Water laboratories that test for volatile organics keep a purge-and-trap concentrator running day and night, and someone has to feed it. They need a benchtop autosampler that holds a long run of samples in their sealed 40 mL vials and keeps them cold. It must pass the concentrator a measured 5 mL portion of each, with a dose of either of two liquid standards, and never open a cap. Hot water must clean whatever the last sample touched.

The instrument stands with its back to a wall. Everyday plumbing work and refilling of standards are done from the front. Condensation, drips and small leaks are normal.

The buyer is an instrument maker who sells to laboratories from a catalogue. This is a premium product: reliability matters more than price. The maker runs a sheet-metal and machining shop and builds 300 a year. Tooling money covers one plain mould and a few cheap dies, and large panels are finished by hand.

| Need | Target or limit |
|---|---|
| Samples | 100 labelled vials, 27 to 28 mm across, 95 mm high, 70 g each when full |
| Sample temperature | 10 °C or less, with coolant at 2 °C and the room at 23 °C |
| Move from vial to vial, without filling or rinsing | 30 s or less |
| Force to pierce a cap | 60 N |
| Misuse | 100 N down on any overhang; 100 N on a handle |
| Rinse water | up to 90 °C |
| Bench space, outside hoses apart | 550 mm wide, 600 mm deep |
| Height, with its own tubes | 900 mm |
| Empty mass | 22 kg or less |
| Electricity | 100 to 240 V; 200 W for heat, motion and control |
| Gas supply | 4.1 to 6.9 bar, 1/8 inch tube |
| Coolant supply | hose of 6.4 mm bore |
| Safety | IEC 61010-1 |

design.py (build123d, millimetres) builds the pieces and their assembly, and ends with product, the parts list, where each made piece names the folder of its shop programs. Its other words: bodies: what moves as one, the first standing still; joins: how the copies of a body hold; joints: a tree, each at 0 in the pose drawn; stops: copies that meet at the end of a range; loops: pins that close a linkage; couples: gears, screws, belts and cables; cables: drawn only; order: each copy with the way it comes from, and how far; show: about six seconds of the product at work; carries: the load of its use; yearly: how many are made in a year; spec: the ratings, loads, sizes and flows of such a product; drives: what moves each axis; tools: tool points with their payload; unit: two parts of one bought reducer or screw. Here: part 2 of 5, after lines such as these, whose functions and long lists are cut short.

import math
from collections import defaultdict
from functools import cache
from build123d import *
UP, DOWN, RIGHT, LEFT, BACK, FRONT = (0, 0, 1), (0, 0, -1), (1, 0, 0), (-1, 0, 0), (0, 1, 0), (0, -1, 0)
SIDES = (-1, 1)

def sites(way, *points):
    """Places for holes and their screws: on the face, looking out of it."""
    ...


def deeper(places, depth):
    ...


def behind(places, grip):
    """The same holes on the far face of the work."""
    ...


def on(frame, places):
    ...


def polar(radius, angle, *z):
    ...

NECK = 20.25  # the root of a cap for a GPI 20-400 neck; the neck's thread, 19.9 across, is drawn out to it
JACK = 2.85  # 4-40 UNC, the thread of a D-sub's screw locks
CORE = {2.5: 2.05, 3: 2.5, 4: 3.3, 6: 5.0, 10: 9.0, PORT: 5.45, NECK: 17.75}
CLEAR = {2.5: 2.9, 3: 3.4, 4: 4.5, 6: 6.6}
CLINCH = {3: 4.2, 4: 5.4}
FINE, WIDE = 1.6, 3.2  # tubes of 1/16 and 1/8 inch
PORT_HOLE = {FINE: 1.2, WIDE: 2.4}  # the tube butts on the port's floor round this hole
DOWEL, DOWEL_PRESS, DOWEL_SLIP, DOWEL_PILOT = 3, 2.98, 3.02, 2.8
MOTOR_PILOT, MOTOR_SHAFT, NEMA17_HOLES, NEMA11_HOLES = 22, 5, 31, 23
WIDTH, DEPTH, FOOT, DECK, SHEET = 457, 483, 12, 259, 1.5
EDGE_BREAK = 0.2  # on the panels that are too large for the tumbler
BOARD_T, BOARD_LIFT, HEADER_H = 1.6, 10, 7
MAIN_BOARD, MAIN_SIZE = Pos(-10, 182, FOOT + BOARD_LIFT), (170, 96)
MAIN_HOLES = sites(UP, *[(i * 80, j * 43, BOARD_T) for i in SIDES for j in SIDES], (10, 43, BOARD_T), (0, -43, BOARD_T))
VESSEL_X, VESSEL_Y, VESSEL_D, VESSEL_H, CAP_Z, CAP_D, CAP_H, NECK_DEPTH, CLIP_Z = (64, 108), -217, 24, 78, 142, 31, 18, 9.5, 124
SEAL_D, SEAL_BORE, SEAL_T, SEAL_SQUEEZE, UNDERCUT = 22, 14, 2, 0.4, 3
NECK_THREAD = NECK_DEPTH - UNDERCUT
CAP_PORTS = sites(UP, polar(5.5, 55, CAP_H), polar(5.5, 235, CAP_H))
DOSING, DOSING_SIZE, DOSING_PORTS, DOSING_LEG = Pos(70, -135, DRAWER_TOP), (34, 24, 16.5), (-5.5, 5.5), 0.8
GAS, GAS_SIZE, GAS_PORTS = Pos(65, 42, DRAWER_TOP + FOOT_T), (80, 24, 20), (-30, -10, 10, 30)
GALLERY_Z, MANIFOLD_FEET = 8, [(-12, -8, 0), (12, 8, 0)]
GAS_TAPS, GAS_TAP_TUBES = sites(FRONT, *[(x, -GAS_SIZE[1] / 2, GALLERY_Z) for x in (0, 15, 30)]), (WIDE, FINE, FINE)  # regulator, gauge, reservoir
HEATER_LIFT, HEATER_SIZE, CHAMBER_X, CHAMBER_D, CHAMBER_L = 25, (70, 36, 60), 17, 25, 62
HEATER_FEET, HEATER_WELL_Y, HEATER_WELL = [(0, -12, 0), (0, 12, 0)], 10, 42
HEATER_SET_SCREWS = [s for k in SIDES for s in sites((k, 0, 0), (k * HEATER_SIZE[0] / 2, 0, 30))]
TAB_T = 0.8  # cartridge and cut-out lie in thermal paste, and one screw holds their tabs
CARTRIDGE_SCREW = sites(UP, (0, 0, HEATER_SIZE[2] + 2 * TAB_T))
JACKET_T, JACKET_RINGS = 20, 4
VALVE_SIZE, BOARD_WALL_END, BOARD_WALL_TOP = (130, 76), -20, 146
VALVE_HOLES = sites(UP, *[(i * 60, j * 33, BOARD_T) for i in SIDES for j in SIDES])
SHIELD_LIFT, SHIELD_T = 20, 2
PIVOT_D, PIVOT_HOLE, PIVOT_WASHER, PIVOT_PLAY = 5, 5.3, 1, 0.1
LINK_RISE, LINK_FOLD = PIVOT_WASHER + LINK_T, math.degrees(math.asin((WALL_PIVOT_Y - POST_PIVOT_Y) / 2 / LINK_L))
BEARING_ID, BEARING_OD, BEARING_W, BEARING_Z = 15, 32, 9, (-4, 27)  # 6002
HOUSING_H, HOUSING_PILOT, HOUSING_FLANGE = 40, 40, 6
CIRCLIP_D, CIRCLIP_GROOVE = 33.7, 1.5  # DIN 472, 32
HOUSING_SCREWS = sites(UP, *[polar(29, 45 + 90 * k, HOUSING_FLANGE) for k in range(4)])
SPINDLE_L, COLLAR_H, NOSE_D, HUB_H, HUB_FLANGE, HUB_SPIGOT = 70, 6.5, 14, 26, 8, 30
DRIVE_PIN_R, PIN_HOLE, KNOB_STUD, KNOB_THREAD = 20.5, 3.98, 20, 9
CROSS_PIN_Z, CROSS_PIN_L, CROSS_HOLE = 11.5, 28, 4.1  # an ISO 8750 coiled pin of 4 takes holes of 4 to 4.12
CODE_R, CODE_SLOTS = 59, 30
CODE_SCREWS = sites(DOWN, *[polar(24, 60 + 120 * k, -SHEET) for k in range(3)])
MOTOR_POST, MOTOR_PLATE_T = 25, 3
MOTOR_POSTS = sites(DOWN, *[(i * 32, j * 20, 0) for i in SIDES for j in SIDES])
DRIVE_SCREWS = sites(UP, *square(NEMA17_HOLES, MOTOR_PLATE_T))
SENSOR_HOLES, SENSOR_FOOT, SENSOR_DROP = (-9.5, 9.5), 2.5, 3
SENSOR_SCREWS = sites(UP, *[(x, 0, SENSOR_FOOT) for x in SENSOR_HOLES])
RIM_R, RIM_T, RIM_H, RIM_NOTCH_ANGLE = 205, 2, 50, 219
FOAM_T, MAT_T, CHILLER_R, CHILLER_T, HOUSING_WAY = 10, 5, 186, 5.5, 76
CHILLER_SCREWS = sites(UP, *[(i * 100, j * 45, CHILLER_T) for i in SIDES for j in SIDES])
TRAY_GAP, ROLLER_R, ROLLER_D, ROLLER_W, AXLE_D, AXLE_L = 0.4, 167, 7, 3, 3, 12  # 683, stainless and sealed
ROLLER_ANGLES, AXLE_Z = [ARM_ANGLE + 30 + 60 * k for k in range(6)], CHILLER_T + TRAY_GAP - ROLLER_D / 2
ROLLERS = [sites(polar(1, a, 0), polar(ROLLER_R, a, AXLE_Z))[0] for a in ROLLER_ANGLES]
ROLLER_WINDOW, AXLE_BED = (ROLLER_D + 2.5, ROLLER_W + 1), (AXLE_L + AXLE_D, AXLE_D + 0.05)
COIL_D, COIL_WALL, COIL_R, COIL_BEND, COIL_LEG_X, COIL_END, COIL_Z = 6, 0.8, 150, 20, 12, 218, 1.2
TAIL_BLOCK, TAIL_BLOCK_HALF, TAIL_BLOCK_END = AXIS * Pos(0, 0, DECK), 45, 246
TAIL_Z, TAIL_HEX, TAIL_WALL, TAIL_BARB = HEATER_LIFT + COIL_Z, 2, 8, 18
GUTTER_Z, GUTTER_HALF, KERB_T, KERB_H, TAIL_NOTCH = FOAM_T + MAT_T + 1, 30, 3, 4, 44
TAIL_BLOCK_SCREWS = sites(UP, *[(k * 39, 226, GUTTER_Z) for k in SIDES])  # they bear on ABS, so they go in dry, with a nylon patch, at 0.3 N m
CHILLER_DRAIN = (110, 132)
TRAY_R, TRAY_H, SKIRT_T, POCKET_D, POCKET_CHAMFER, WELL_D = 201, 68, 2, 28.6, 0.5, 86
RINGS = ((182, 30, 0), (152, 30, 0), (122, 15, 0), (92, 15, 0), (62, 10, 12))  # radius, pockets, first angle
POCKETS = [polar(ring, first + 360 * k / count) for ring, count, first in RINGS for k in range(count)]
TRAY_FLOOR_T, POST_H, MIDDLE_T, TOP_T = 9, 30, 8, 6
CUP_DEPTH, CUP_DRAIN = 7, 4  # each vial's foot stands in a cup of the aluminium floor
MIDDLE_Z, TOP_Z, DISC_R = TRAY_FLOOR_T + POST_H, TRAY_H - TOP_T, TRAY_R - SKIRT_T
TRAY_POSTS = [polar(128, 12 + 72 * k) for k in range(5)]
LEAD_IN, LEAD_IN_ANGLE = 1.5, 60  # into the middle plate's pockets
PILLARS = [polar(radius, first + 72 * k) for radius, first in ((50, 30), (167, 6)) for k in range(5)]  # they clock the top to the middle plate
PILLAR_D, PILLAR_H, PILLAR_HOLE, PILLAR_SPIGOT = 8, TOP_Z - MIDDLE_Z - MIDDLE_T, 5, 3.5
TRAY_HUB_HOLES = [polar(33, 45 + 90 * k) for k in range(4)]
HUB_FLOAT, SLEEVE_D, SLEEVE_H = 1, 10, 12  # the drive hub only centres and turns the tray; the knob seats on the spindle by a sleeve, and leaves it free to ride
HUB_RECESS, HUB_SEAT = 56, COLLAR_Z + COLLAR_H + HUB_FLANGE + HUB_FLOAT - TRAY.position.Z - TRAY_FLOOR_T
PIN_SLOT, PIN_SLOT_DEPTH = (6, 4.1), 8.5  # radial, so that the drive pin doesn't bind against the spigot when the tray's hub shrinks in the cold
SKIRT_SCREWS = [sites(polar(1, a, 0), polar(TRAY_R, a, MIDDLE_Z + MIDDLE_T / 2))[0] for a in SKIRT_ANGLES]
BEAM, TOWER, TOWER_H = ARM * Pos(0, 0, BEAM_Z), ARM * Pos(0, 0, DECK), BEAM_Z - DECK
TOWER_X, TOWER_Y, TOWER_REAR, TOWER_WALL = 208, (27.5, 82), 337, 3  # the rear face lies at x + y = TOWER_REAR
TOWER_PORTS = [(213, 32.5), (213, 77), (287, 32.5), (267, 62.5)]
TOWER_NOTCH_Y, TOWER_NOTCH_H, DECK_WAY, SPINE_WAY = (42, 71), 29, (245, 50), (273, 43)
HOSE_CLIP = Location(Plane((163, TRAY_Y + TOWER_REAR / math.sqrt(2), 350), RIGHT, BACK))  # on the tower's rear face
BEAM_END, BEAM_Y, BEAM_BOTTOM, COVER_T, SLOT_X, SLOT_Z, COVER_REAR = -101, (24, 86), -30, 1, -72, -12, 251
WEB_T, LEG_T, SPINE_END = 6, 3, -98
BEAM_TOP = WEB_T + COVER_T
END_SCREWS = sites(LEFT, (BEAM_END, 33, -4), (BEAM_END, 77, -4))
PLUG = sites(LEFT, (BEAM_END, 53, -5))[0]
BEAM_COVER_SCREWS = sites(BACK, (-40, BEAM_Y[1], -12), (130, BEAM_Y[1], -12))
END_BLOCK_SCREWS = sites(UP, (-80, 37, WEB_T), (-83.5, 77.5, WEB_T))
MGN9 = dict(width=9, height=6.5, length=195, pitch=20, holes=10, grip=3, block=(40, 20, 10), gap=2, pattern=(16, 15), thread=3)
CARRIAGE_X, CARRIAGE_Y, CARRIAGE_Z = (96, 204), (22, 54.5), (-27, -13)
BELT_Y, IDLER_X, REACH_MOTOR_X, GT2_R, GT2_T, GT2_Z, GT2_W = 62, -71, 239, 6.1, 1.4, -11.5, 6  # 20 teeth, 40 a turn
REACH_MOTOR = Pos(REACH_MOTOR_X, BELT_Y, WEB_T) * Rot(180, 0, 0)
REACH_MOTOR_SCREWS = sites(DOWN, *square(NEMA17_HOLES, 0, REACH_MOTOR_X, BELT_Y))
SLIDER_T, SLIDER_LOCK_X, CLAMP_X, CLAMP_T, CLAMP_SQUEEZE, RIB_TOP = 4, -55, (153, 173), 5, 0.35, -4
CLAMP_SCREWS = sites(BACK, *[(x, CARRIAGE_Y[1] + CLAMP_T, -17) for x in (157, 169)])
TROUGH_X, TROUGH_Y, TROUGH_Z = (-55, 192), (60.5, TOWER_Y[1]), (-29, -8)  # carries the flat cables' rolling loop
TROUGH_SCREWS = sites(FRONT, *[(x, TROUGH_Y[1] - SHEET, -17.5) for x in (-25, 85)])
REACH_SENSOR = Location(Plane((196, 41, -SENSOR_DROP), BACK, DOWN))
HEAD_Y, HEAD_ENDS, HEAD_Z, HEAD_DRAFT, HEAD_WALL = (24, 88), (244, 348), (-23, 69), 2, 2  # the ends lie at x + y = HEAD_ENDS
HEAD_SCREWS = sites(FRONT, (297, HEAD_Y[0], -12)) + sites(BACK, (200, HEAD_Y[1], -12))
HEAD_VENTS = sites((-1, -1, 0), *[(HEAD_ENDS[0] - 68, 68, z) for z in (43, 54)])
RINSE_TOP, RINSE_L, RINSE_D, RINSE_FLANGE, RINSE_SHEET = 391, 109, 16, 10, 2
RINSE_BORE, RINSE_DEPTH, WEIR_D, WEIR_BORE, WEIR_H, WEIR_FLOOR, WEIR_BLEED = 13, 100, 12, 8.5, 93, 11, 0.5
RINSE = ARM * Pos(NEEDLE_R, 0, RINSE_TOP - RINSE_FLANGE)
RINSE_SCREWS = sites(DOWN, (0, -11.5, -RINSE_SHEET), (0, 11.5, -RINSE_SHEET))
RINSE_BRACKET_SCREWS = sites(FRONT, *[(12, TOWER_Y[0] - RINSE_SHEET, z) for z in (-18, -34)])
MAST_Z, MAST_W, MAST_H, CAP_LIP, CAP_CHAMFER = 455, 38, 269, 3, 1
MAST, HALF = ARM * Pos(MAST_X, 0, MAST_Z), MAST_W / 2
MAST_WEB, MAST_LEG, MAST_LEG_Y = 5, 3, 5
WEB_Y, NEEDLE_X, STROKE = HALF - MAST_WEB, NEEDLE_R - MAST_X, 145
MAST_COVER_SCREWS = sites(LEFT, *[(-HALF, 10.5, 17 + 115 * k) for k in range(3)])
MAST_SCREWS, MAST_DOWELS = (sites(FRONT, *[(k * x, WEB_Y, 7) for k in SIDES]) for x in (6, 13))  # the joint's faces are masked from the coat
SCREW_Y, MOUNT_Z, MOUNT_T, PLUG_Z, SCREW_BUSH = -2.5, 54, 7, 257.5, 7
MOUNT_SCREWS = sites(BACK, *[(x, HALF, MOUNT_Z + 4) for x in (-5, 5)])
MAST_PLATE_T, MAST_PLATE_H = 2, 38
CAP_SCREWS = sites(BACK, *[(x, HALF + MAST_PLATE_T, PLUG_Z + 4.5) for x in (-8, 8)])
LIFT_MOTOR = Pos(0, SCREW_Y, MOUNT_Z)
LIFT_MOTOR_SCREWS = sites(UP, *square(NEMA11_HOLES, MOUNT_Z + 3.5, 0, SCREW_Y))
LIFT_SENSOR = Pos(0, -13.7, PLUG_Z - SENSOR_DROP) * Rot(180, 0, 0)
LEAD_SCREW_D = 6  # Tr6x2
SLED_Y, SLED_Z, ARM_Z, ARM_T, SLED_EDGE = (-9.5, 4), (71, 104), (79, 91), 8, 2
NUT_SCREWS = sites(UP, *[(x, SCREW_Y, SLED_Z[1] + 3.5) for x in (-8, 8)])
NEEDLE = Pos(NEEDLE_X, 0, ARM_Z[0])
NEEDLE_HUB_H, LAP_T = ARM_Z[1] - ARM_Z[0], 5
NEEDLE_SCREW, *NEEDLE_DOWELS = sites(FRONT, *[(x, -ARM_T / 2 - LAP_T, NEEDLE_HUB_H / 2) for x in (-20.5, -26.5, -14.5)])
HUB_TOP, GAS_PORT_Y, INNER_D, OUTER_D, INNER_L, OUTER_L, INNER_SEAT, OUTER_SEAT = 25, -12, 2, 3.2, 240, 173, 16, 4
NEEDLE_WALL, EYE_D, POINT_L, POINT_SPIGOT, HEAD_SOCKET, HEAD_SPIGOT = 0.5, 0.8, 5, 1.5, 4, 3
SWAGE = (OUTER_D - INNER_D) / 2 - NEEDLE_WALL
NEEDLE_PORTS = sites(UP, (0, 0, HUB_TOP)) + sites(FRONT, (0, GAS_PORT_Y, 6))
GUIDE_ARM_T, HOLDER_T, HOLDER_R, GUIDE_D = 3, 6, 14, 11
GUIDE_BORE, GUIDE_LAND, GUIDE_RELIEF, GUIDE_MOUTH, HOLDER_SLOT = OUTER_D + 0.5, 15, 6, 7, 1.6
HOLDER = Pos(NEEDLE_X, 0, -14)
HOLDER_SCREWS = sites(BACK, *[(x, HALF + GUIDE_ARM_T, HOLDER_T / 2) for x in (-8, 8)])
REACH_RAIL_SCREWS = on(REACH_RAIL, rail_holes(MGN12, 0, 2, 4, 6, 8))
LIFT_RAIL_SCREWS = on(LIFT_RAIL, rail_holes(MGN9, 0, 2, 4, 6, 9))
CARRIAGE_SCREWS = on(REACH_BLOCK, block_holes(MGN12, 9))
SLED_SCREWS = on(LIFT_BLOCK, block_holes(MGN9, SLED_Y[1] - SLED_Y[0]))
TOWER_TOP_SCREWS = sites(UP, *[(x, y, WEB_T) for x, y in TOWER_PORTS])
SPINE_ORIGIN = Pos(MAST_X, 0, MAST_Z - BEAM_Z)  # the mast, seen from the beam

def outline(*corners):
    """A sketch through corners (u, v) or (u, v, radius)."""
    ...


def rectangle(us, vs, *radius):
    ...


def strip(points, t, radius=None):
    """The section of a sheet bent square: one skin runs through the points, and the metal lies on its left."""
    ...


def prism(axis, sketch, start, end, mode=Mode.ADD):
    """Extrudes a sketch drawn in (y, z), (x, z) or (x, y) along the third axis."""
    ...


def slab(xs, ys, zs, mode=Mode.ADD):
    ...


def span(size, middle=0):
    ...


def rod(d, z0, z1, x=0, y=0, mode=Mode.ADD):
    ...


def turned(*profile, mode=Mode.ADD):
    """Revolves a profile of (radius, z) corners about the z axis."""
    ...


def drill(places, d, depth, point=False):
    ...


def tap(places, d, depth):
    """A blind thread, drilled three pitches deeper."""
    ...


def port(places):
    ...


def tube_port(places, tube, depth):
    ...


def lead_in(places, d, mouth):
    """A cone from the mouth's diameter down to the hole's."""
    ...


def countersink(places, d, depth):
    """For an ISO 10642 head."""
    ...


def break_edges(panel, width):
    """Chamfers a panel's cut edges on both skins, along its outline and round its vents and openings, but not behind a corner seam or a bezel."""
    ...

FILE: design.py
def make_vessel_cap():
    r = CAP_D / 2
    with BuildPart() as cap:
        turned((0, 0), (r - 0.5, 0), (r, 0.5), (r, CAP_H - 1), (r - 1, CAP_H), (0, CAP_H))
        drill(sites(DOWN, (0, 0, 0)), NECK, NECK_THREAD)
        rod(SEAL_D + 0.2, NECK_THREAD, NECK_DEPTH, mode=Mode.SUBTRACT)  # keeps the seal when the vessel is out
        tube_port(CAP_PORTS[:1], FINE, CAP_H - NECK_DEPTH)
        port(CAP_PORTS[1:])
        drill(CAP_PORTS[1:], FINE + 0.1, CAP_H - NECK_DEPTH)  # the dip tube passes through
    return cap.part


def manifold_ports(size, stations):
    """A port at each end of the gallery, and one on top for each valve."""
    return [sites((k, 0, 0), (k * size[0] / 2, 0, GALLERY_Z))[0] for k in SIDES], sites(UP, *[(x, 0, size[2]) for x in stations])


def manifold(size, stations, gallery, leg):
    ends, tops = manifold_ports(size, stations)
    with BuildPart() as bar:
        prism("z", rectangle(span(size[0]), span(size[1]), 2), 0, size[2])
        port(ends + tops)
        drill(ends[:1], gallery, size[0])
        drill(tops, leg, size[2] - GALLERY_Z)
        tap(sites(DOWN, *MANIFOLD_FEET), 3, 8)
    return bar.part


def make_dosing_manifold():
    """The valves seat 0.9 over a gallery as fine as the tubes, so that a dose enters the stream."""
    return manifold(DOSING_SIZE, DOSING_PORTS, PORT_HOLE[FINE], DOSING_LEG)


def make_gas_manifold():
    with BuildPart() as bar:
        add(manifold(GAS_SIZE, GAS_PORTS, 4, 2))
        for place, tube in zip(GAS_TAPS, GAS_TAP_TUBES):
            tube_port([place], tube, GAS_SIZE[1] / 2)
    return bar.part


def make_heater_block():
    length, width, height = HEATER_SIZE
    with BuildPart() as block:
        prism("z", rectangle(span(length), span(width), 8), 0, height)
        drill(sites(UP, *[(k * CHAMBER_X, 0, height) for k in SIDES]), CHAMBER_D, height)
        drill(sites(UP, *[(0, k * HEATER_WELL_Y, height) for k in SIDES]), 6.5, HEATER_WELL, point=True)
        drill(HEATER_SET_SCREWS, 4, 6.5)
        tap(deeper(CARTRIDGE_SCREW, 2 * TAB_T), 3, 8)
        tap(sites(DOWN, *HEATER_FEET), 4, 10)
    return block.part


def make_heater_chamber():
    r = CHAMBER_D / 2 - 0.03
    with BuildPart() as chamber:
        turned((0, 0), (r - 0.5, 0), (r, 0.5), (r, CHAMBER_L), (0, CHAMBER_L))
        drill(sites(UP, (0, 0, CHAMBER_L)), 21, CHAMBER_L - 10)
        tube_port(sites(DOWN, (0, 0, 0)), FINE, 10)
    return chamber.part


def make_chamber_lid():
    r = CHAMBER_D / 2 - 0.03
    with BuildPart() as lid:
        turned((0, -3), (9.95, -3), (10.45, -2.5), (10.45, 0), (r, 0), (r, 6.5), (r - 0.5, 7), (0, 7))
        tube_port(sites(UP, (0, 0, 7)), FINE, 10)
    return lid.part


def make_heater_jacket():
    length, width, _ = HEATER_SIZE
    with BuildPart() as ring:
        prism("z", rectangle(span(length + 24), span(width + 24), 20), 0, JACKET_T)
        prism("z", rectangle(span(length), span(width), 8), 0, JACKET_T, Mode.SUBTRACT)
    return ring.part


def make_standoff():
    with BuildPart() as standoff:
        turned((CLEAR[4] / 2, 0), (5.5, 0), (6, 0.5), (6, HEATER_LIFT - 0.5), (5.5, HEATER_LIFT), (CLEAR[4] / 2, HEATER_LIFT))
    return standoff.part


def board(size, holes):
    with BuildPart() as card:
        prism("z", rectangle(span(size[0]), span(size[1]), 2), 0, BOARD_T)
        drill(holes, 3.2, BOARD_T)
    return card.part


def make_controller_board():
    return board(MAIN_SIZE, MAIN_HOLES)


def make_valve_board():
    return board(VALVE_SIZE, VALVE_HOLES)


def make_splash_shield():
    with BuildPart() as shield:
        with BuildSketch():
            RectangleRounded(VALVE_SIZE[0] + 4, VALVE_SIZE[1] + 4, 3)
            with Locations((-VALVE_SIZE[0] / 2, 0)):
                SlotOverall(28, 14, mode=Mode.SUBTRACT)  # for the controller's cable
        extrude(amount=SHIELD_T)
        drill(deeper(VALVE_HOLES, BOARD_T - SHIELD_T), CLEAR[3], SHIELD_T)
    return shield.part


# ---- Carousel drive
def make_spindle_housing():
    seat, pilot, groove = BEARING_OD / 2, HOUSING_PILOT / 2, BEARING_Z[1] + BEARING_W
    with BuildPart() as housing:
        turned((13.5, -6), (pilot - 0.5, -6), (pilot, -5.5), (pilot, 0), (35.5, 0), (36, 0.5), (36, HOUSING_FLANGE - 0.5), (35.5, HOUSING_FLANGE), (21, HOUSING_FLANGE),
               (21, HOUSING_H - 0.5), (20.5, HOUSING_H), (seat + 0.5, HOUSING_H), (seat, HOUSING_H - 0.5), (seat, BEARING_Z[0]), (13.5, BEARING_Z[0]))
        rod(CIRCLIP_D, groove, groove + CIRCLIP_GROOVE, mode=Mode.SUBTRACT)
        drill(HOUSING_SCREWS, CLEAR[4], HOUSING_FLANGE)
    return housing.part


def spacer_sleeve(r, bore):
    height = BEARING_Z[1] - BEARING_Z[0] - BEARING_W
    with BuildPart() as spacer:
        turned((bore, 0), (r - 0.3, 0), (r, 0.3), (r, height - 0.3), (r - 0.3, height), (bore, height))
    return spacer.part


def make_bearing_spacer():
    return spacer_sleeve(BEARING_OD / 2 - 0.1, 13.5)


def make_inner_spacer():
    """Between the inner rings, so that no press goes through the balls."""
    return spacer_sleeve(9.5, BEARING_ID / 2 + 0.125)


def make_spindle():
    r, nose, top = BEARING_ID / 2, NOSE_D / 2 - 0.01, COLLAR_H + HUB_H
    tail, journal, step = r - 0.01, r + 0.005, BEARING_Z[0] - BEARING_Z[1] - BEARING_W  # the pulley slides on, the bearings are pressed
    with BuildPart() as spindle:
        turned((0, -SPINDLE_L), (r - 0.7, -SPINDLE_L), (tail, 0.7 - SPINDLE_L), (tail, step), (journal, step + 1), (journal, 0), (9.5, 0), (9.5, COLLAR_H),
               (nose, COLLAR_H), (nose, top - 0.7), (nose - 0.7, top), (0, top))
        slab((r - 1, r), span(BEARING_ID), (-SPINDLE_L, 12 - SPINDLE_L), Mode.SUBTRACT)
        drill(sites(UP, (0, 0, top)), 6, KNOB_THREAD)
        drill(sites(UP, (0, 0, top)), CORE[6], KNOB_THREAD + 1.6, point=True)
        drill(sites(BACK, (0, NOSE_D, COLLAR_H + CROSS_PIN_Z)), CROSS_HOLE, 2 * NOSE_D)
    return spindle.part


def make_drive_hub():
    bore, spigot = NOSE_D / 2, HUB_SPIGOT / 2 - 0.05
    with BuildPart() as hub:
        turned((bore + 0.4, 0), (23, 0), (23, -6), (25.5, -6), (26, -5.5), (26, HUB_FLANGE - 0.5), (25.5, HUB_FLANGE), (spigot, HUB_FLANGE),
               (spigot, HUB_H - 4), (spigot - 2, HUB_H), (bore, HUB_H), (bore, 0.4))
        drill(sites(BACK, (0, HUB_SPIGOT / 2, CROSS_PIN_Z)), CROSS_HOLE, HUB_SPIGOT)
        drill(sites(UP, (-DRIVE_PIN_R, 0, HUB_FLANGE)), PIN_HOLE, HUB_FLANGE)
    return hub.part


def make_code_wheel():
    with BuildPart() as wheel:
        with BuildSketch(Plane.XY.offset(-SHEET)):
            Circle(CODE_R)
            Circle(15.2, mode=Mode.SUBTRACT)
            with PolarLocations(CODE_R - 4.5, CODE_SLOTS):
                Rectangle(5, 2, mode=Mode.SUBTRACT)
            with Locations((CODE_R - 4.5, 0)):
                Rectangle(5, 6, mode=Mode.SUBTRACT)  # home
        extrude(amount=SHEET)
        drill(CODE_SCREWS, CLEAR[3], SHEET)
    return wheel.part


def make_motor_plate():
    with BuildPart() as plate:
        with BuildSketch():
            RectangleRounded(80, 60, 5)
            Circle(MOTOR_PILOT / 2 + 0.15, mode=Mode.SUBTRACT)
            with Locations(*[tuple(p.position)[:2] for p in MOTOR_POSTS]):
                SlotCenterToCenter(5, CLEAR[4], rotation=90, mode=Mode.SUBTRACT)  # belt tension
        extrude(amount=MOTOR_PLATE_T)
        drill(DRIVE_SCREWS, CLEAR[3], MOTOR_PLATE_T)
    return plate.part


# ---- Chiller
COIL_GRIP = 2 * COIL_D  # straight between the bends, for the bender's clamp
COIL_KNEE = math.sqrt((COIL_R + COIL_BEND) ** 2 + COIL_GRIP ** 2 - (COIL_LEG_X + COIL_BEND) ** 2)
COIL_TURN = math.degrees(math.atan2(COIL_KNEE, COIL_LEG_X + COIL_BEND) - math.atan2(COIL_GRIP, COIL_R + COIL_BEND))


def coil_path(end=COIL_END):
    with BuildLine(Plane.XY.offset(COIL_Z)) as path:
        leg = Line((COIL_LEG_X, end), (COIL_LEG_X, COIL_KNEE))
        knee = JernArc(leg @ 1, leg % 1, COIL_BEND, COIL_TURN)
        grip = Line(knee @ 1, knee @ 1 + (knee % 1) * COIL_GRIP)
        hoop = JernArc(grip @ 1, grip % 1, COIL_R, -180 - 2 * COIL_TURN)
        grip = Line(hoop @ 1, hoop @ 1 + (hoop % 1) * COIL_GRIP)
        JernArc(grip @ 1, grip % 1, COIL_BEND, COIL_TURN)
        Line((-COIL_LEG_X, COIL_KNEE), (-COIL_LEG_X, end))
    return path.wire()


def make_coolant_tube():
    with BuildPart() as tube:
        with BuildSketch(Plane((COIL_LEG_X, COIL_END, COIL_Z), z_dir=FRONT)):
            Circle(COIL_D / 2)
            Circle(COIL_D / 2 - COIL_WALL, mode=Mode.SUBTRACT)
        sweep(path=coil_path())
    return tube.part


def make_chiller_plate():
    with BuildPart() as plate:
        rod(2 * CHILLER_R, 0, CHILLER_T)
        with BuildSketch(Plane((COIL_LEG_X, COIL_END, COIL_Z), RIGHT, FRONT)):
            Rectangle(COIL_D + 0.2, COIL_D)
        sweep(path=coil_path(), mode=Mode.SUBTRACT)
        rod(HOUSING_WAY, 0, CHILLER_T, mode=Mode.SUBTRACT)
        countersink(CHILLER_SCREWS, 4, CHILLER_T)
        for size, floor, turn in ((ROLLER_WINDOW, 0, 90), (AXLE_BED, AXLE_Z - AXLE_D / 2, 0)):
            with BuildSketch(Plane.XY.offset(floor)):
                with PolarLocations(ROLLER_R, len(ROLLERS), ROLLER_ANGLES[0]):
                    SlotOverall(*size, rotation=turn)
            extrude(amount=CHILLER_T, mode=Mode.SUBTRACT)
    return plate.part


def foam_disc(eye, t):
    with BuildPart() as pad:
        rod(2 * (RIM_R - RIM_T), 0, t)
        rod(eye, 0, t, mode=Mode.SUBTRACT)
        drill(sites(UP, *[(p.position.X, p.position.Y, t) for p in CHILLER_SCREWS], (*CHILLER_DRAIN, t)), 11.5, t)
    return pad.part


def make_insulation():
    return foam_disc(HOUSING_WAY, FOAM_T)


def make_drip_mat():  # hugs the spindle housing and the standoffs, so that condensate leaves by the drain
    return foam_disc(41, MAT_T)


def make_chiller_rim():
    with BuildPart() as rim:
        turned((RIM_R - RIM_T, 0), (RIM_R, 0), (RIM_R, RIM_H), (RIM_R - RIM_T, RIM_H))
        slab(span(TAIL_NOTCH), (0, RIM_R), (GUTTER_Z, RIM_H), Mode.SUBTRACT)  # open above, so that the chiller lifts out with its tube
        with Locations(Rot(0, 0, RIM_NOTCH_ANGLE) * Pos(RIM_R, 0, 0)):
            Box(4 * RIM_T, 16, 10, mode=Mode.SUBTRACT)
    return rim.part


def make_tail_block():
    front, wall, kerb = RIM_R - 10, COIL_END + TAIL_HEX, GUTTER_HALF + KERB_T
    with BuildPart() as block:
        prism("z", outline((-TAIL_BLOCK_HALF, front), (TAIL_BLOCK_HALF, front), (TAIL_BLOCK_HALF, TAIL_BLOCK_END, 3), (-TAIL_BLOCK_HALF, TAIL_BLOCK_END, 3)), 0, GUTTER_Z)
        prism("z", strip([(kerb, front), (kerb, TAIL_BLOCK_END), (-kerb, TAIL_BLOCK_END), (-kerb, front)], KERB_T, 4), GUTTER_Z, GUTTER_Z + KERB_H)
        prism("z", rectangle(span(2 * COIL_LEG_X + 20), (wall, wall + TAIL_WALL), 1), GUTTER_Z, TAIL_Z + 10)
        rod(2 * RIM_R + 1, 0, RIM_H, mode=Mode.SUBTRACT)  # a bead of silicone seals it to the rim
        drill(sites(FRONT, *[(k * COIL_LEG_X, wall, TAIL_Z) for k in SIDES]), 10, TAIL_WALL)  # M10x1
        drill(TAIL_BLOCK_SCREWS, CLEAR[4], GUTTER_Z)
    return block.part


# ---- Tray
def pocket_disc(radius, pocket):
    with BuildSketch() as disc:
        Circle(radius)
        for ring, count, first in RINGS:
            with PolarLocations(ring, count, first):
                Circle(pocket / 2, mode=Mode.SUBTRACT)
    return disc.sketch


def make_tray_top():
    with BuildPart() as top:
        prism("z", pocket_disc(DISC_R - 0.05, POCKET_D), 0, TOP_T)  # for labelled 40 mL vials, 27 to 28 across and 95 high
        chamfer([e for e in top.edges().group_by(Axis.Z)[-1] if e.radius < POCKET_D], POCKET_CHAMFER)
        rod(WELL_D, 0, TOP_T, mode=Mode.SUBTRACT)  # fingers hook under its edge to lift the tray
        drill(sites(DOWN, *[(*p, 0) for p in PILLARS]), PILLAR_HOLE, PILLAR_SPIGOT + 0.5)
    return top.part


def make_tray_middle():
    with BuildPart() as middle:
        prism("z", pocket_disc(DISC_R - 0.15, POCKET_D), 0, MIDDLE_T)
        rod(SLEEVE_D + 1, 0, MIDDLE_T, mode=Mode.SUBTRACT)
        lead_in(sites(UP, *[(*p, MIDDLE_T) for p in POCKETS]), POCKET_D, POCKET_D + 2 * LEAD_IN)
        drill(sites(UP, *[(*p, MIDDLE_T) for p in TRAY_POSTS]), CLEAR[3], MIDDLE_T)
        drill(sites(UP, *[(*p, MIDDLE_T) for p in PILLARS]), PILLAR_HOLE, MIDDLE_T)
        drill(on(Pos(0, 0, -MIDDLE_Z), deeper(SKIRT_SCREWS, SKIRT_T)), 2.8, 13)
    return middle.part


def make_tray_floor():
    """Its faced underside takes the chiller's cold across the gap, and its cups pass it to the vials."""
    with BuildPart() as floor:
        prism("z", pocket_disc(DISC_R - 1, CUP_DRAIN), 0, TRAY_FLOOR_T)
        drill(sites(UP, *[(*p, TRAY_FLOOR_T) for p in POCKETS]), POCKET_D, CUP_DEPTH)
        chamfer([e for e in floor.edges().group_by(Axis.Z)[-1] if e.radius < POCKET_D], POCKET_CHAMFER)
        rod(HUB_RECESS, 0, TRAY_FLOOR_T, mode=Mode.SUBTRACT)
        drill(sites(DOWN, *[(*p, 0) for p in TRAY_HUB_HOLES]), CLEAR[4], TRAY_FLOOR_T)
        countersink(sites(DOWN, *[(*p, 0) for p in TRAY_POSTS]), 3, TRAY_FLOOR_T)
    return floor.part


def make_tray_skirt():
    with BuildPart() as skirt:
        turned((DISC_R, 0), (TRAY_R, 0), (TRAY_R, TRAY_H), (DISC_R, TRAY_H))
        drill(SKIRT_SCREWS, 4, 2 * SKIRT_T)
    return skirt.part


def make_tray_pillar():
    r, spigot, top = PILLAR_D / 2, PILLAR_HOLE / 2 - 0.05, PILLAR_H + PILLAR_SPIGOT
    with BuildPart() as pillar:
        turned((0, -PILLAR_SPIGOT), (spigot, -PILLAR_SPIGOT), (spigot, 0), (r, 0), (r, PILLAR_H), (spigot, PILLAR_H), (spigot, top - 0.5), (spigot - 0.5, top), (0, top))
    return pillar.part


def make_tray_hub():
    recess, bore = HUB_RECESS / 2, HUB_SPIGOT / 2
    with BuildPart() as hub:
        turned((recess, 0), (39, 0), (39, POST_H), (bore, POST_H), (bore, HUB_SEAT + 1), (bore + 1, HUB_SEAT), (recess, HUB_SEAT))
        tap(sites(DOWN, *[(*p, 0) for p in TRAY_HUB_HOLES]), 4, 13)
        with BuildSketch(Plane.XY.offset(HUB_SEAT)):
            with Locations((-DRIVE_PIN_R, 0)):
                SlotOverall(*PIN_SLOT)
        extrude(amount=PIN_SLOT_DEPTH, mode=Mode.SUBTRACT)
    return hub.part


# ---- Tower and beam
def tower_section():
    (right, left), wall, slant = TOWER_Y, TOWER_WALL, TOWER_WALL * math.sqrt(2)
    rear = TOWER_REAR - slant
    with BuildSketch() as section:
        add(outline((TOWER_X, right, 2), (TOWER_REAR - right, right, 1.5), (TOWER_REAR - left, left, 3), (TOWER_X, left, 2)))
        add(outline((TOWER_X + wall, right + wall), (rear - right - wall, right + wall, 1), (rear - left + wall, left - wall, 1), (TOWER_X + wall, left - wall)), mode=Mode.SUBTRACT)
        with Locations(*TOWER_PORTS):
            Circle(4.7)
            Circle(CORE[4] / 2, mode=Mode.SUBTRACT)
    return section.sketch


def make_tower():
    (y0, y1), low = TOWER_NOTCH_Y, TOWER_H - TOWER_NOTCH_H
    with BuildPart() as tower:
        prism("z", tower_section(), 0, TOWER_H)
        prism("x", outline((y0, low, 4), (y1, low, 4), (y1, TOWER_H), (y0, TOWER_H)), TOWER_X, TOWER_X + TOWER_WALL, Mode.SUBTRACT)
        drill(sites(DOWN, *[(*p, 0) for p in TOWER_PORTS]) + sites(UP, *[(*p, TOWER_H) for p in TOWER_PORTS]), 4, 14)
        drill(on(TOWER.inverse() * RINSE, deeper(RINSE_BRACKET_SCREWS, RINSE_SHEET)), 3, TOWER_WALL)
        drill(on(Pos(0, 0, TOWER_H), deeper(HEAD_SCREWS[:1], TOWER_Y[0] - HEAD_Y[0])), 3, TOWER_WALL)
        drill(on(TOWER.inverse(), [HOSE_CLIP]), 4, TOWER_WALL)
    return tower.part


def spine_section():
    right, left, toe = TOWER_Y[0], TOWER_Y[1] + LEG_T, HEAD_Z[0]
    return outline((right, 0, 0.5), (TOWER_Y[1], 0), (TOWER_Y[1], toe, 0.5), (left, toe, 0.5), (left, WEB_T, 2.5), (right, WEB_T, 0.5))


def make_beam_spine():
    under = lambda places: sites(DOWN, *[(p.position.X, p.position.Y, 0) for p in places])
    with BuildPart() as spine:
        prism("x", spine_section(), SPINE_END, TOWER_REAR)
        split(bisect_by=Plane((TOWER_REAR, 0, 0), z_dir=(-1, -1, 0)))
        countersink(TOWER_TOP_SCREWS, 4, WEB_T)
        countersink(END_BLOCK_SCREWS + REACH_MOTOR_SCREWS, 3, WEB_T)
        drill(under(REACH_RAIL_SCREWS + on(REACH_SENSOR, SENSOR_SCREWS) + [Pos(SLIDER_LOCK_X, BELT_Y)]), 3, WEB_T)
        drill(under([REACH_MOTOR]), MOTOR_PILOT + 0.25, WEB_T)
        drill(under([Pos(*SPINE_WAY)]), 15, WEB_T)
        drill(deeper(BEAM_COVER_SCREWS, COVER_T) + deeper(TROUGH_SCREWS, SHEET) + deeper(HEAD_SCREWS[1:], 3), 3, LEG_T)
        drill(deeper(CLAMP_SCREWS, CARRIAGE_Y[1] + CLAMP_T - TOWER_Y[1] - LEG_T), 6.5, LEG_T)  # the belt clamp's screws and their driver pass here, with the mast at home
    return spine.part


def make_beam_cover(edge=EDGE_BREAK):
    (right, left), bend = BEAM_Y, 3 * COVER_T
    with BuildPart() as cover:
        prism("x", strip([(left, BEAM_BOTTOM), (left, BEAM_TOP), (right, BEAM_TOP), (right, BEAM_BOTTOM)], COVER_T, 2), BEAM_END + bend, COVER_REAR - right - bend)
        prism("y", strip([(BEAM_END + 20, BEAM_TOP), (BEAM_END, BEAM_TOP), (BEAM_END, BEAM_BOTTOM)], COVER_T, 2), right + bend, left - bend)
        slab((BEAM_END, BEAM_END + COVER_T), BEAM_Y, (BEAM_BOTTOM, BEAM_TOP - bend))
        for y in (right, left - COVER_T):
            slab((BEAM_END + COVER_T + 0.2, BEAM_END + bend), (y, y + COVER_T), (BEAM_BOTTOM, BEAM_TOP - bend))
        short, long = COVER_REAR - left + bend, COVER_REAR - right - bend
        prism("z", outline((long, right + bend), (long, left), (short, left), (short, left - bend)), BEAM_BOTTOM, BEAM_TOP, Mode.SUBTRACT)
        slab((SLOT_X, long), (right, right + COVER_T), (BEAM_BOTTOM, SLOT_Z), Mode.SUBTRACT)
        drill(END_SCREWS + BEAM_COVER_SCREWS, CLEAR[3], COVER_T)
        drill([PLUG], 6.5, COVER_T)
        break_edges(cover.part, edge)
    return cover.part

def make_cable_trough():
    (edge, wall), (floor, top) = TROUGH_Y, TROUGH_Z
    with BuildPart() as trough:
        prism("x", strip([(edge, floor), (wall, floor), (wall, top)], SHEET), *TROUGH_X)
        drill(TROUGH_SCREWS + deeper(BEAM_COVER_SCREWS, COVER_T + LEG_T), CLEAR[3], SHEET)  # the cover's screws find room for their tips
    return trough.part


def head_plan(z, inset):
    right, left = HEAD_Y[0] + inset, HEAD_Y[1] - inset
    front, rear = HEAD_ENDS[0] + inset * math.sqrt(2), HEAD_ENDS[1] - inset * math.sqrt(2)
    return Plane.XY.offset(z) * outline((front - right, right, 18 - inset), (rear - right, right, 6.5 - inset), (rear - left, left, 12 - inset), (front - left, left, 6.5 - inset))


def head_passage():
    """Where the beam leaves the head."""
    edge, rim = COVER_REAR + 4.5, HEAD_Z[0]
    with BuildPart() as passage:
        extrude(Plane.XY.offset(rim) * outline((edge - 10, 10), (edge - 80, 80), (edge - 80, 100), (120, 100), (120, 10)), amount=BEAM_TOP + 0.8 - rim, taper=3)
    return passage.part


def head_body(inset):
    with BuildPart() as body:
        loft([head_plan(HEAD_Z[0], inset), head_plan(HEAD_Z[1] - inset, inset + HEAD_DRAFT)], ruled=True)
        fillet(body.edges().group_by(Axis.Z)[-1], 4 - inset)
    return body.part


def head_moulding():
    rim = HEAD_Z[0]
    with BuildPart() as head:
        add(head_body(0))
        add(head_body(HEAD_WALL), mode=Mode.SUBTRACT)
        add(head_passage(), mode=Mode.SUBTRACT)
        for screw, seat, height in zip(HEAD_SCREWS, (TOWER_Y[0], TOWER_Y[1] + LEG_T), (86, 50)):  # ribs that bear on the tower and the spine
            x, y, _ = screw.position
            inward = math.copysign(1, seat - y)
            for k in SIDES:
                rib = rectangle(span(1.5, x + 4 * k), sorted((y + inward * 1.7, seat - inward * 0.25)))
                top = rectangle(span(1.5, x + 4 * k), sorted((y + inward * 2.2, seat + inward * (height / 140 - 0.25))))
                loft([Plane.XY.offset(rim) * rib, Plane.XY.offset(rim + height) * top], ruled=True)
        drill(sites(UP, (*SPINE_WAY, HEAD_Z[1])), 8, HEAD_WALL)
    return head.part


def make_head_cover():
    with BuildPart() as head:
        add(head_moulding())
        drill(HEAD_SCREWS, CLEAR[3], 4)
        drill(HEAD_VENTS, 3, 6)
    return head.part


def make_end_block():
    front, wall = BEAM_END + COVER_T, BEAM_END + 11
    with BuildPart() as block:
        prism("z", outline((front, 28, 1), (-70, 28, 1), (-70, 46, 1), (wall, 46, 3.5), (wall, 73.5, 3.5), (-78, 73.5, 1), (-78, 81.5, 1), (front, 81.5, 1)), -22, 0)
        tap(deeper(END_SCREWS, COVER_T), 3, 8)
        tap(deeper(END_BLOCK_SCREWS, WEB_T), 3, 8)
        drill(deeper([PLUG], COVER_T), 8, 6)
        drill(deeper([PLUG], COVER_T), CLEAR[3], 10)
    return block.part


def make_idler_slider():
    front, lug = IDLER_X - 16, IDLER_X - 11
    with BuildPart() as slider:
        prism("z", outline((front, 48.5), (lug, 48.5), (lug + 7, 55.5, 6), (SLIDER_LOCK_X + 8, 55.5, 2), (SLIDER_LOCK_X + 8, 68.5, 2), (front, 68.5)), -SLIDER_T, 0)
        slab((front, lug), (48.5, 68.5), (-9, 0))
        with BuildSketch(Plane.XY.offset(-SLIDER_T)):
            with Locations((SLIDER_LOCK_X, BELT_Y)):
                SlotCenterToCenter(5, CLEAR[3])
        extrude(amount=SLIDER_T, mode=Mode.SUBTRACT)
        drill(sites(UP, (IDLER_X, BELT_Y, 0)), 3, SLIDER_T)
        drill(deeper([PLUG], front - BEAM_END), 3, lug - front)
    return slider.part


def make_reach_carriage():
    (low, top), left, vane = CARRIAGE_Z, CARRIAGE_Y[1], REACH_SENSOR.position
    with BuildPart() as carriage:
        prism("z", rectangle(CARRIAGE_X, CARRIAGE_Y, 2), low, top)
        slab(CLAMP_X, (left - 6, left), (top, RIB_TOP))
        slab((CLAMP_X[1], CARRIAGE_X[1]), CARRIAGE_Y, (top - 2.5, top), Mode.SUBTRACT)  # passes under the sensor
        slab(span(12, vane.X), span(2, vane.Y), (top - 2.5, top + 4.5))  # home vane
        drill(behind(CARRIAGE_SCREWS, 9), CLEAR[3], top - low)
        drill(deeper(CARRIAGE_SCREWS, -5), 6, 5)
        screws, dowels = (on(SPINE_ORIGIN, deeper(p, MAST_WEB + GUIDE_ARM_T)) for p in (MAST_SCREWS, MAST_DOWELS))
        tap(screws, 4, 10)
        drill(dowels, DOWEL_PRESS, 9)
        drill(dowels, DOWEL_PILOT, 10.5, point=True)
        tap(deeper(CLAMP_SCREWS, CLAMP_T), 3, 7)
    return carriage.part


def make_belt_clamp():
    face = CARRIAGE_Y[1]
    with BuildPart() as clamp:
        slab(CLAMP_X, (face, face + CLAMP_T), (-22, RIB_TOP))
        slab(CLAMP_X, (face, face + GT2_T - CLAMP_SQUEEZE), (GT2_Z - 0.5, RIB_TOP), Mode.SUBTRACT)
        drill(CLAMP_SCREWS, CLEAR[3], CLAMP_T)
    return clamp.part


def make_rinse_bracket():
    wall = TOWER_Y[0]
    with BuildPart() as bracket:
        prism("x", strip([(wall, -41), (wall, 0), (-10, 0)], RINSE_SHEET), -14, 18)
        prism("z", outline((-14, -10), (18, -10), (18, -18, 6), (-14, -18, 6)), -RINSE_SHEET, 0)
        rod(RINSE_D + 0.3, -RINSE_SHEET, 0, mode=Mode.SUBTRACT)
        drill(RINSE_SCREWS + RINSE_BRACKET_SCREWS, CLEAR[3], RINSE_SHEET)
    return bracket.part


def make_rinse_cup():
    r, bottom = RINSE_D / 2, RINSE_FLANGE - RINSE_L
    with BuildPart() as cup:
        turned((0, bottom), (r - 0.5, bottom), (r, bottom + 0.5), (r, 0), (16, 0), (16, RINSE_FLANGE - 1), (15, RINSE_FLANGE), (0, RINSE_FLANGE))
        drill(sites(UP, (0, 0, RINSE_FLANGE)), RINSE_BORE, RINSE_DEPTH)
        tube_port(sites(DOWN, (0, 0, bottom)), WIDE, RINSE_L - RINSE_DEPTH)
        tap(deeper(RINSE_SCREWS, RINSE_SHEET), 3, 7)
    return cup.part


def make_rinse_well():
    """Stands in the cup. The rinse rises in it round both needles, spills over its rim and runs down outside it to the drain."""
    r = WEIR_D / 2
    with BuildPart() as well:
        rod(WEIR_D, 0, WEIR_H)
        drill(sites(UP, (0, 0, WEIR_H)), WEIR_BORE, WEIR_H - WEIR_FLOOR, point=True)
        drill(sites(DOWN, (0, 0, 0)), 4, 6)
        drill(sites(BACK, (0, r, 5.5)), 3, WEIR_D)
        drill(sites(BACK, (0, r, WEIR_FLOOR + 1)), WEIR_BLEED, r)  # empties it between rinses
    return well.part


# ---- Mast and needle
def mast_section():
    out, leg = HALF - COVER_T, HALF - COVER_T - MAST_LEG
    return outline((-out, HALF, 0.5), (-out, MAST_LEG_Y, 0.5), (-leg, MAST_LEG_Y, 0.5), (-leg, WEB_Y), (leg, WEB_Y), (leg, MAST_LEG_Y, 0.5), (out, MAST_LEG_Y, 0.5), (out, HALF, 0.5))


def make_mast_spine():
    with BuildPart() as spine:
        prism("z", mast_section(), 0, MAST_H - CAP_LIP)
        countersink(MAST_SCREWS, 4, MAST_WEB)
        drill(MAST_DOWELS, DOWEL_SLIP, MAST_WEB)
        drill(MOUNT_SCREWS + deeper(CAP_SCREWS, MAST_PLATE_T), CLEAR[3], MAST_WEB)
        drill(deeper(LIFT_RAIL_SCREWS, MGN9["grip"]), 3, MAST_WEB)
        drill(deeper(MAST_COVER_SCREWS, COVER_T), 3, MAST_LEG)
    return spine.part


def make_mast_cover(edge=EDGE_BREAK):
    with BuildPart() as cover:
        prism("z", strip([(-HALF, HALF), (-HALF, -HALF), (HALF, -HALF), (HALF, -ARM_T / 2 - 1.5)], COVER_T, 2), 0, MAST_H - CAP_LIP)
        drill(MAST_COVER_SCREWS, CLEAR[3], COVER_T)
        break_edges(cover.part, edge)
    return cover.part


def make_mast_cap():
    lip, plug = MAST_H - CAP_LIP, HALF - COVER_T - MAST_LEG - 0.2
    with BuildPart() as cap:
        prism("z", rectangle(span(MAST_W), span(MAST_W), 3), lip, MAST_H)
        chamfer(cap.edges().group_by(Axis.Z)[-1], CAP_CHAMFER)
        prism("z", rectangle((-plug, plug), (-17.6, WEB_Y), 1), PLUG_Z, lip)
        prism("z", outline((-plug, -17.6, 1), (plug, -17.6, 1), (plug, -10), (-plug, -10)), PLUG_Z - SENSOR_DROP, PLUG_Z)  # the sensor's seat
        drill(sites(DOWN, (0, SCREW_Y, PLUG_Z)), SCREW_BUSH, 7)
        tap(deeper(CAP_SCREWS, MAST_PLATE_T + MAST_WEB), 3, 7)
        tap(deeper(on(LIFT_SENSOR, SENSOR_SCREWS), SENSOR_FOOT), 3, 7)
    return cap.part


def make_mast_plate():
    top = MAST_H - CAP_LIP
    with BuildPart() as plate:
        prism("y", rectangle(span(MAST_W - 2 * COVER_T), (top - MAST_PLATE_H, top), 2), HALF, HALF + MAST_PLATE_T)
        drill(CAP_SCREWS, CLEAR[3], MAST_PLATE_T)
        drill(deeper(LIFT_RAIL_SCREWS[-1:], MGN9["grip"] + MAST_WEB), CLEAR[3], 0.6, point=True)  # clears the tip of the rail's last screw
    return plate.part


def make_motor_mount():
    half = HALF - COVER_T - MAST_LEG - 0.1
    with BuildPart() as mount:
        prism("z", rectangle((-half, half), (-17.6, WEB_Y), 1), MOUNT_Z, MOUNT_Z + MOUNT_T)
        drill(behind([LIFT_MOTOR], 0), MOTOR_PILOT + 0.1, 2.1)
        drill(behind([LIFT_MOTOR], 0), 10, MOUNT_T)
        drill(deeper(LIFT_MOTOR_SCREWS, -3.5), 5, 3.5)
        drill(LIFT_MOTOR_SCREWS, CLEAR[2.5], 3.5)
        tap(deeper(MOUNT_SCREWS, MAST_WEB), 3, 6.5)
    return mount.part


def make_needle_arm():
    (low, top), (arm_low, arm_top), tip, edge = SLED_Z, ARM_Z, NEEDLE_X - 11, -MGN9["block"][1] / 2
    with BuildPart() as sled:
        prism("y", outline((-12, low, 1), (12, low, 1), (12, arm_low, 3.5), (tip, arm_low, 1), (tip, arm_top, 1), (12, arm_top, 3.5), (12, top, 1), (-12, top, 1)), *SLED_Y)
        slab((12, tip), (SLED_Y[0], -ARM_T / 2), SLED_Z, Mode.SUBTRACT)
        slab(span(2), (SLED_Y[0] - 7, SLED_Y[0]), (top - 9, top))  # home vane
        prism("y", outline((-12, low, 1), (edge, low), (edge, top), (-12, top, 1)), SLED_Y[1], SLED_Y[1] + SLED_EDGE)  # bears on the block's datum side and sets the needle along the rail
        drill(sites(UP, (0, SCREW_Y, top)), 10.3, 10)
        drill(sites(UP, (0, SCREW_Y, top)), LEAD_SCREW_D + 1, top - low)
        drill(SLED_SCREWS, CLEAR[3], SLED_Y[1] - SLED_Y[0])
        tap(deeper(NUT_SCREWS, 3.5), 3, 6)
        drill(on(NEEDLE, deeper([NEEDLE_SCREW], LAP_T)), 4, ARM_T)
        drill(on(NEEDLE, deeper(NEEDLE_DOWELS, LAP_T)), DOWEL_PRESS, ARM_T)
    return sled.part


def make_needle_hub():
    lap = -ARM_T / 2
    with BuildPart() as hub:
        prism("z", outline((-30, lap - LAP_T, 1), (-10, lap - LAP_T, 3.5), (-7, GAS_PORT_Y, 1), (8, GAS_PORT_Y, 1), (8, 8, 1), (-7, 8, 1), (-7, lap, 3.5), (-30, lap, 1)), 0, NEEDLE_HUB_H)
        drill([NEEDLE_SCREW], CLEAR[4], LAP_T)
        drill(NEEDLE_DOWELS, DOWEL_SLIP, LAP_T)
        drill(sites(DOWN, (0, 0, 0)), OUTER_D + 0.05, OUTER_SEAT)
        drill(sites(UP, (0, 0, NEEDLE_HUB_H)), HEAD_SOCKET, HEAD_SPIGOT + 0.5)
        drill(sites(UP, (0, 0, NEEDLE_HUB_H)), 2.6, NEEDLE_HUB_H)  # gas chamber
        tube_port(NEEDLE_PORTS[1:], FINE, -GAS_PORT_Y)
    return hub.part


def make_needle_head():
    spigot, foot = HEAD_SOCKET / 2 - 0.03, NEEDLE_HUB_H - HEAD_SPIGOT
    with BuildPart() as head:
        turned((0, foot), (spigot, foot), (spigot, NEEDLE_HUB_H), (5, NEEDLE_HUB_H), (5, HUB_TOP - 0.5), (4.5, HUB_TOP), (0, HUB_TOP))
        tube_port(NEEDLE_PORTS[:1], FINE, HUB_TOP - INNER_SEAT)
        drill(sites(DOWN, (0, 0, foot)), INNER_D + 0.05, INNER_SEAT - foot)
    return head.part


def make_inner_needle():
    """Hard-drawn tube. The sample enters by two side eyes, finer than its bore."""
    with BuildPart() as tube:
        rod(INNER_D, -INNER_L, 0)
        rod(INNER_D - 2 * NEEDLE_WALL, -INNER_L, 0, mode=Mode.SUBTRACT)
        drill(sites(BACK, (0, INNER_D / 2, 3 - INNER_L)), EYE_D, INNER_D)
    return tube.part


def make_needle_point():  # a closed pencil point parts the septum without coring it
    r, spigot = INNER_D / 2, INNER_D / 2 - NEEDLE_WALL - 0.02
    with BuildPart() as point:
        turned((0, -POINT_L), (0.1, -POINT_L), (r, -1), (r, 0), (spigot, 0), (spigot, POINT_SPIGOT), (0, POINT_SPIGOT))
    return point.part


def make_outer_needle(swage=SWAGE):
    """Hard-drawn tube. Its tapered tip is swaged shut on the inner needle, and the gas leaves by two side eyes."""
    r, bore = OUTER_D / 2, OUTER_D / 2 - NEEDLE_WALL
    with BuildPart() as tube:
        turned((bore, 0), (bore, 4 - OUTER_L), (bore - swage, 1.5 - OUTER_L), (bore - swage, -OUTER_L), (bore - swage + 0.2, -OUTER_L), (r, 4 - OUTER_L), (r, 0))
        drill(sites(BACK, (0, r, 6 - OUTER_L)), EYE_D, OUTER_D)
    return tube.part


def make_guide_arm():
    rear = NEEDLE_X + HOLDER_R
    with BuildPart() as plate:
        prism("y", outline((1 - HALF, 0), (62, 0, 3), (62, -17, 3), (rear, -17, 3), (rear, -5, 3), (72, -5, 3), (72, 33, 3), (1 - HALF, 33)), HALF, HALF + GUIDE_ARM_T)
        drill(deeper(MAST_SCREWS, MAST_WEB), CLEAR[4], GUIDE_ARM_T)
        drill(deeper(MAST_DOWELS, MAST_WEB), DOWEL_SLIP, GUIDE_ARM_T)
        with BuildSketch(Plane.XZ.offset(-HALF)):
            with Locations(*[(p.position.X, p.position.Z) for p in on(HOLDER, HOLDER_SCREWS)]):
                SlotCenterToCenter(HOLDER_SLOT, CLEAR[3])  # the guide is centred on the needle
        extrude(amount=-GUIDE_ARM_T, mode=Mode.SUBTRACT)
    return plate.part


def make_guide_holder():
    with BuildPart() as holder:
        rod(2 * HOLDER_R, 0, HOLDER_T)
        slab(span(2 * HOLDER_R), (0, HALF), (0, HOLDER_T))
        rod(GUIDE_D, 0, HOLDER_T, mode=Mode.SUBTRACT)
        tap(deeper(HOLDER_SCREWS, GUIDE_ARM_T), 3, 8)
        drill(sites(FRONT, (0, -HOLDER_R, HOLDER_T / 2)), 3, HOLDER_R)
    return holder.part


def make_needle_guide():
    r, top, foot = GUIDE_D / 2 - 0.05, 29, -42
    with BuildPart() as guide:
        turned((0, foot), (9.5, foot), (10, foot + 0.5), (10, foot + 4.5), (9.5, foot + 5), (6.5, foot + 5), (6.5, 0), (r, 0), (r, top - 0.7), (r - 0.7, top), (0, top))
        drill(sites(UP, (0, 0, top)), GUIDE_BORE, top - foot)
        drill(sites(UP, (0, 0, top)), GUIDE_RELIEF, top - foot - GUIDE_LAND, point=True)
        lead_in(sites(UP, (0, 0, top)), GUIDE_RELIEF, GUIDE_MOUTH)
    return guide.part


# ---- Standard parts
def hexagon(across_flats, z0, z1, mode=Mode.ADD):
    prism("z", outline(*[polar(across_flats / math.sqrt(3), 60 * k) for k in range(6)]), z0, z1, mode)


def shank(d, length):
    return [(0, -length), (0.38 * d, -length), (d / 2, 0.12 * d - length)]


@cache
def make_cap_screw(d, length):
    head, key = {2.5: (4.5, 2), 3: (5.5, 2.5), 4: (7, 3)}[d]
    with BuildPart() as screw:
        turned(*shank(d, length), (d / 2, 0), (head / 2, 0), (head / 2, 0.9 * d), (head / 2 - 0.1 * d, d), (0, d))
        hexagon(key, 0.45 * d, d, Mode.SUBTRACT)
    return screw.part


@cache
def make_button_screw(d, length):
    r, height, key = 0.95 * d, 0.55 * d, {3: 2, 4: 2.5}[d]
    with BuildPart() as screw:
        turned(*shank(d, length), (d / 2, 0), (r, 0), (r, 0.15 * height), (0.8 * r, 0.62 * height), (0.42 * r, height), (0, height))
        hexagon(key, 0.4 * height, height, Mode.SUBTRACT)
    return screw.part


@cache
def make_flat_screw(d, length):
    with BuildPart() as screw:
        turned(*shank(d, length), (d / 2, -0.62 * d), (1.12 * d, 0), (0, 0))
        hexagon({3: 2, 4: 2.5}[d], -0.44 * d, 0, Mode.SUBTRACT)
    return screw.part


@cache
def make_set_screw(d, length):
    with BuildPart() as screw:
        turned(*shank(d, length), (d / 2, 0), (0, 0))
        hexagon(d / 2, -0.39 * length, 0, Mode.SUBTRACT)
    return screw.part


def make_tapping_screw():
    with BuildPart() as screw:
        turned((0, -13), (0.35, -13), (1.75, -10.2), (1.75, 0), (3.3, 0), (3.3, 1.7), (2.25, 2.9), (0, 2.9))
        slab(span(3.4), span(0.8), (1.4, 2.9), Mode.SUBTRACT)
        slab(span(0.8), span(3.4), (1.4, 2.9), Mode.SUBTRACT)
    return screw.part


@cache
def make_ring(outside, bore, height):
    with BuildPart() as ring:
        rod(outside, 0, height)
        rod(bore, 0, height, mode=Mode.SUBTRACT)
    return ring.part


@cache
def make_clinch_nut(d):
    body, height = {3: (6.3, 1.5), 4: (7.9, 2)}[d]
    with BuildPart() as nut:
        turned((d / 2, -0.9), (CLINCH[d] / 2, -0.9), (CLINCH[d] / 2, 0), (body / 2, 0), (body / 2, height), (d / 2, height))
    return nut.part


@cache
def make_nut(d):
    across, height = {3: (5.5, 2.4), 4: (7, 3.2), 5: (8, 2.5), 10: (16, 5)}[d]
    with BuildPart() as nut:
        hexagon(across, 0, height)
        rod(d, 0, height, mode=Mode.SUBTRACT)
    return nut.part


@cache
def make_pin(d, length):
    with BuildPart() as pin:
        turned((0, 0), (0.4 * d, 0), (d / 2, 0.1 * d), (d / 2, length - 0.1 * d), (0.4 * d, length), (0, length))
    return pin.part


def make_coiled_pin():
    r, bore = CROSS_HOLE / 2 + 0.02, 1.3
    with BuildPart() as pin:
        turned((bore, 0), (r - 0.3, 0), (r, 1), (r, CROSS_PIN_L - 1), (r - 0.3, CROSS_PIN_L), (bore, CROSS_PIN_L))
    return pin.part


@cache
def make_stud(d, length):
    with BuildPart() as stud:
        turned((0, 0), (d / 2, 0), (d / 2, length - 0.12 * d), (0.38 * d, length), (0, length))
    return stud.part


def make_rivet():
    with BuildPart() as rivet:
        turned((0, -5.4), (1.6, -5), (2.8, -4.2), (3.5, -3), (2, -3), (2, 0), (3.5, 0), (2.8, 1.2), (1.6, 2), (0, 2.4))
    return rivet.part


def make_buffer():
    with BuildPart() as buffer:
        turned((0, -3), (3.35, -3), (4, 0), (0, 0))
    return buffer.part


def make_pivot_screw():
    shoulder = LINK_RISE + PIVOT_PLAY
    with BuildPart() as screw:
        turned(*shank(3, 5), (1.5, 0), (PIVOT_D / 2, 0), (PIVOT_D / 2, shoulder), (5, shoulder), (5, shoulder + 2.5), (0, shoulder + 2.5))
        hexagon(2.5, shoulder + 0.5, shoulder + 2.5, Mode.SUBTRACT)
    return screw.part


def make_screw_lock():
    with BuildPart() as lock:
        hexagon(4.75, 0, 4.8)
        turned(*shank(JACK, 6), (JACK / 2, 0), (0, 0))
        drill(sites(UP, (0, 0, 4.8)), JACK, 4)
    return lock.part
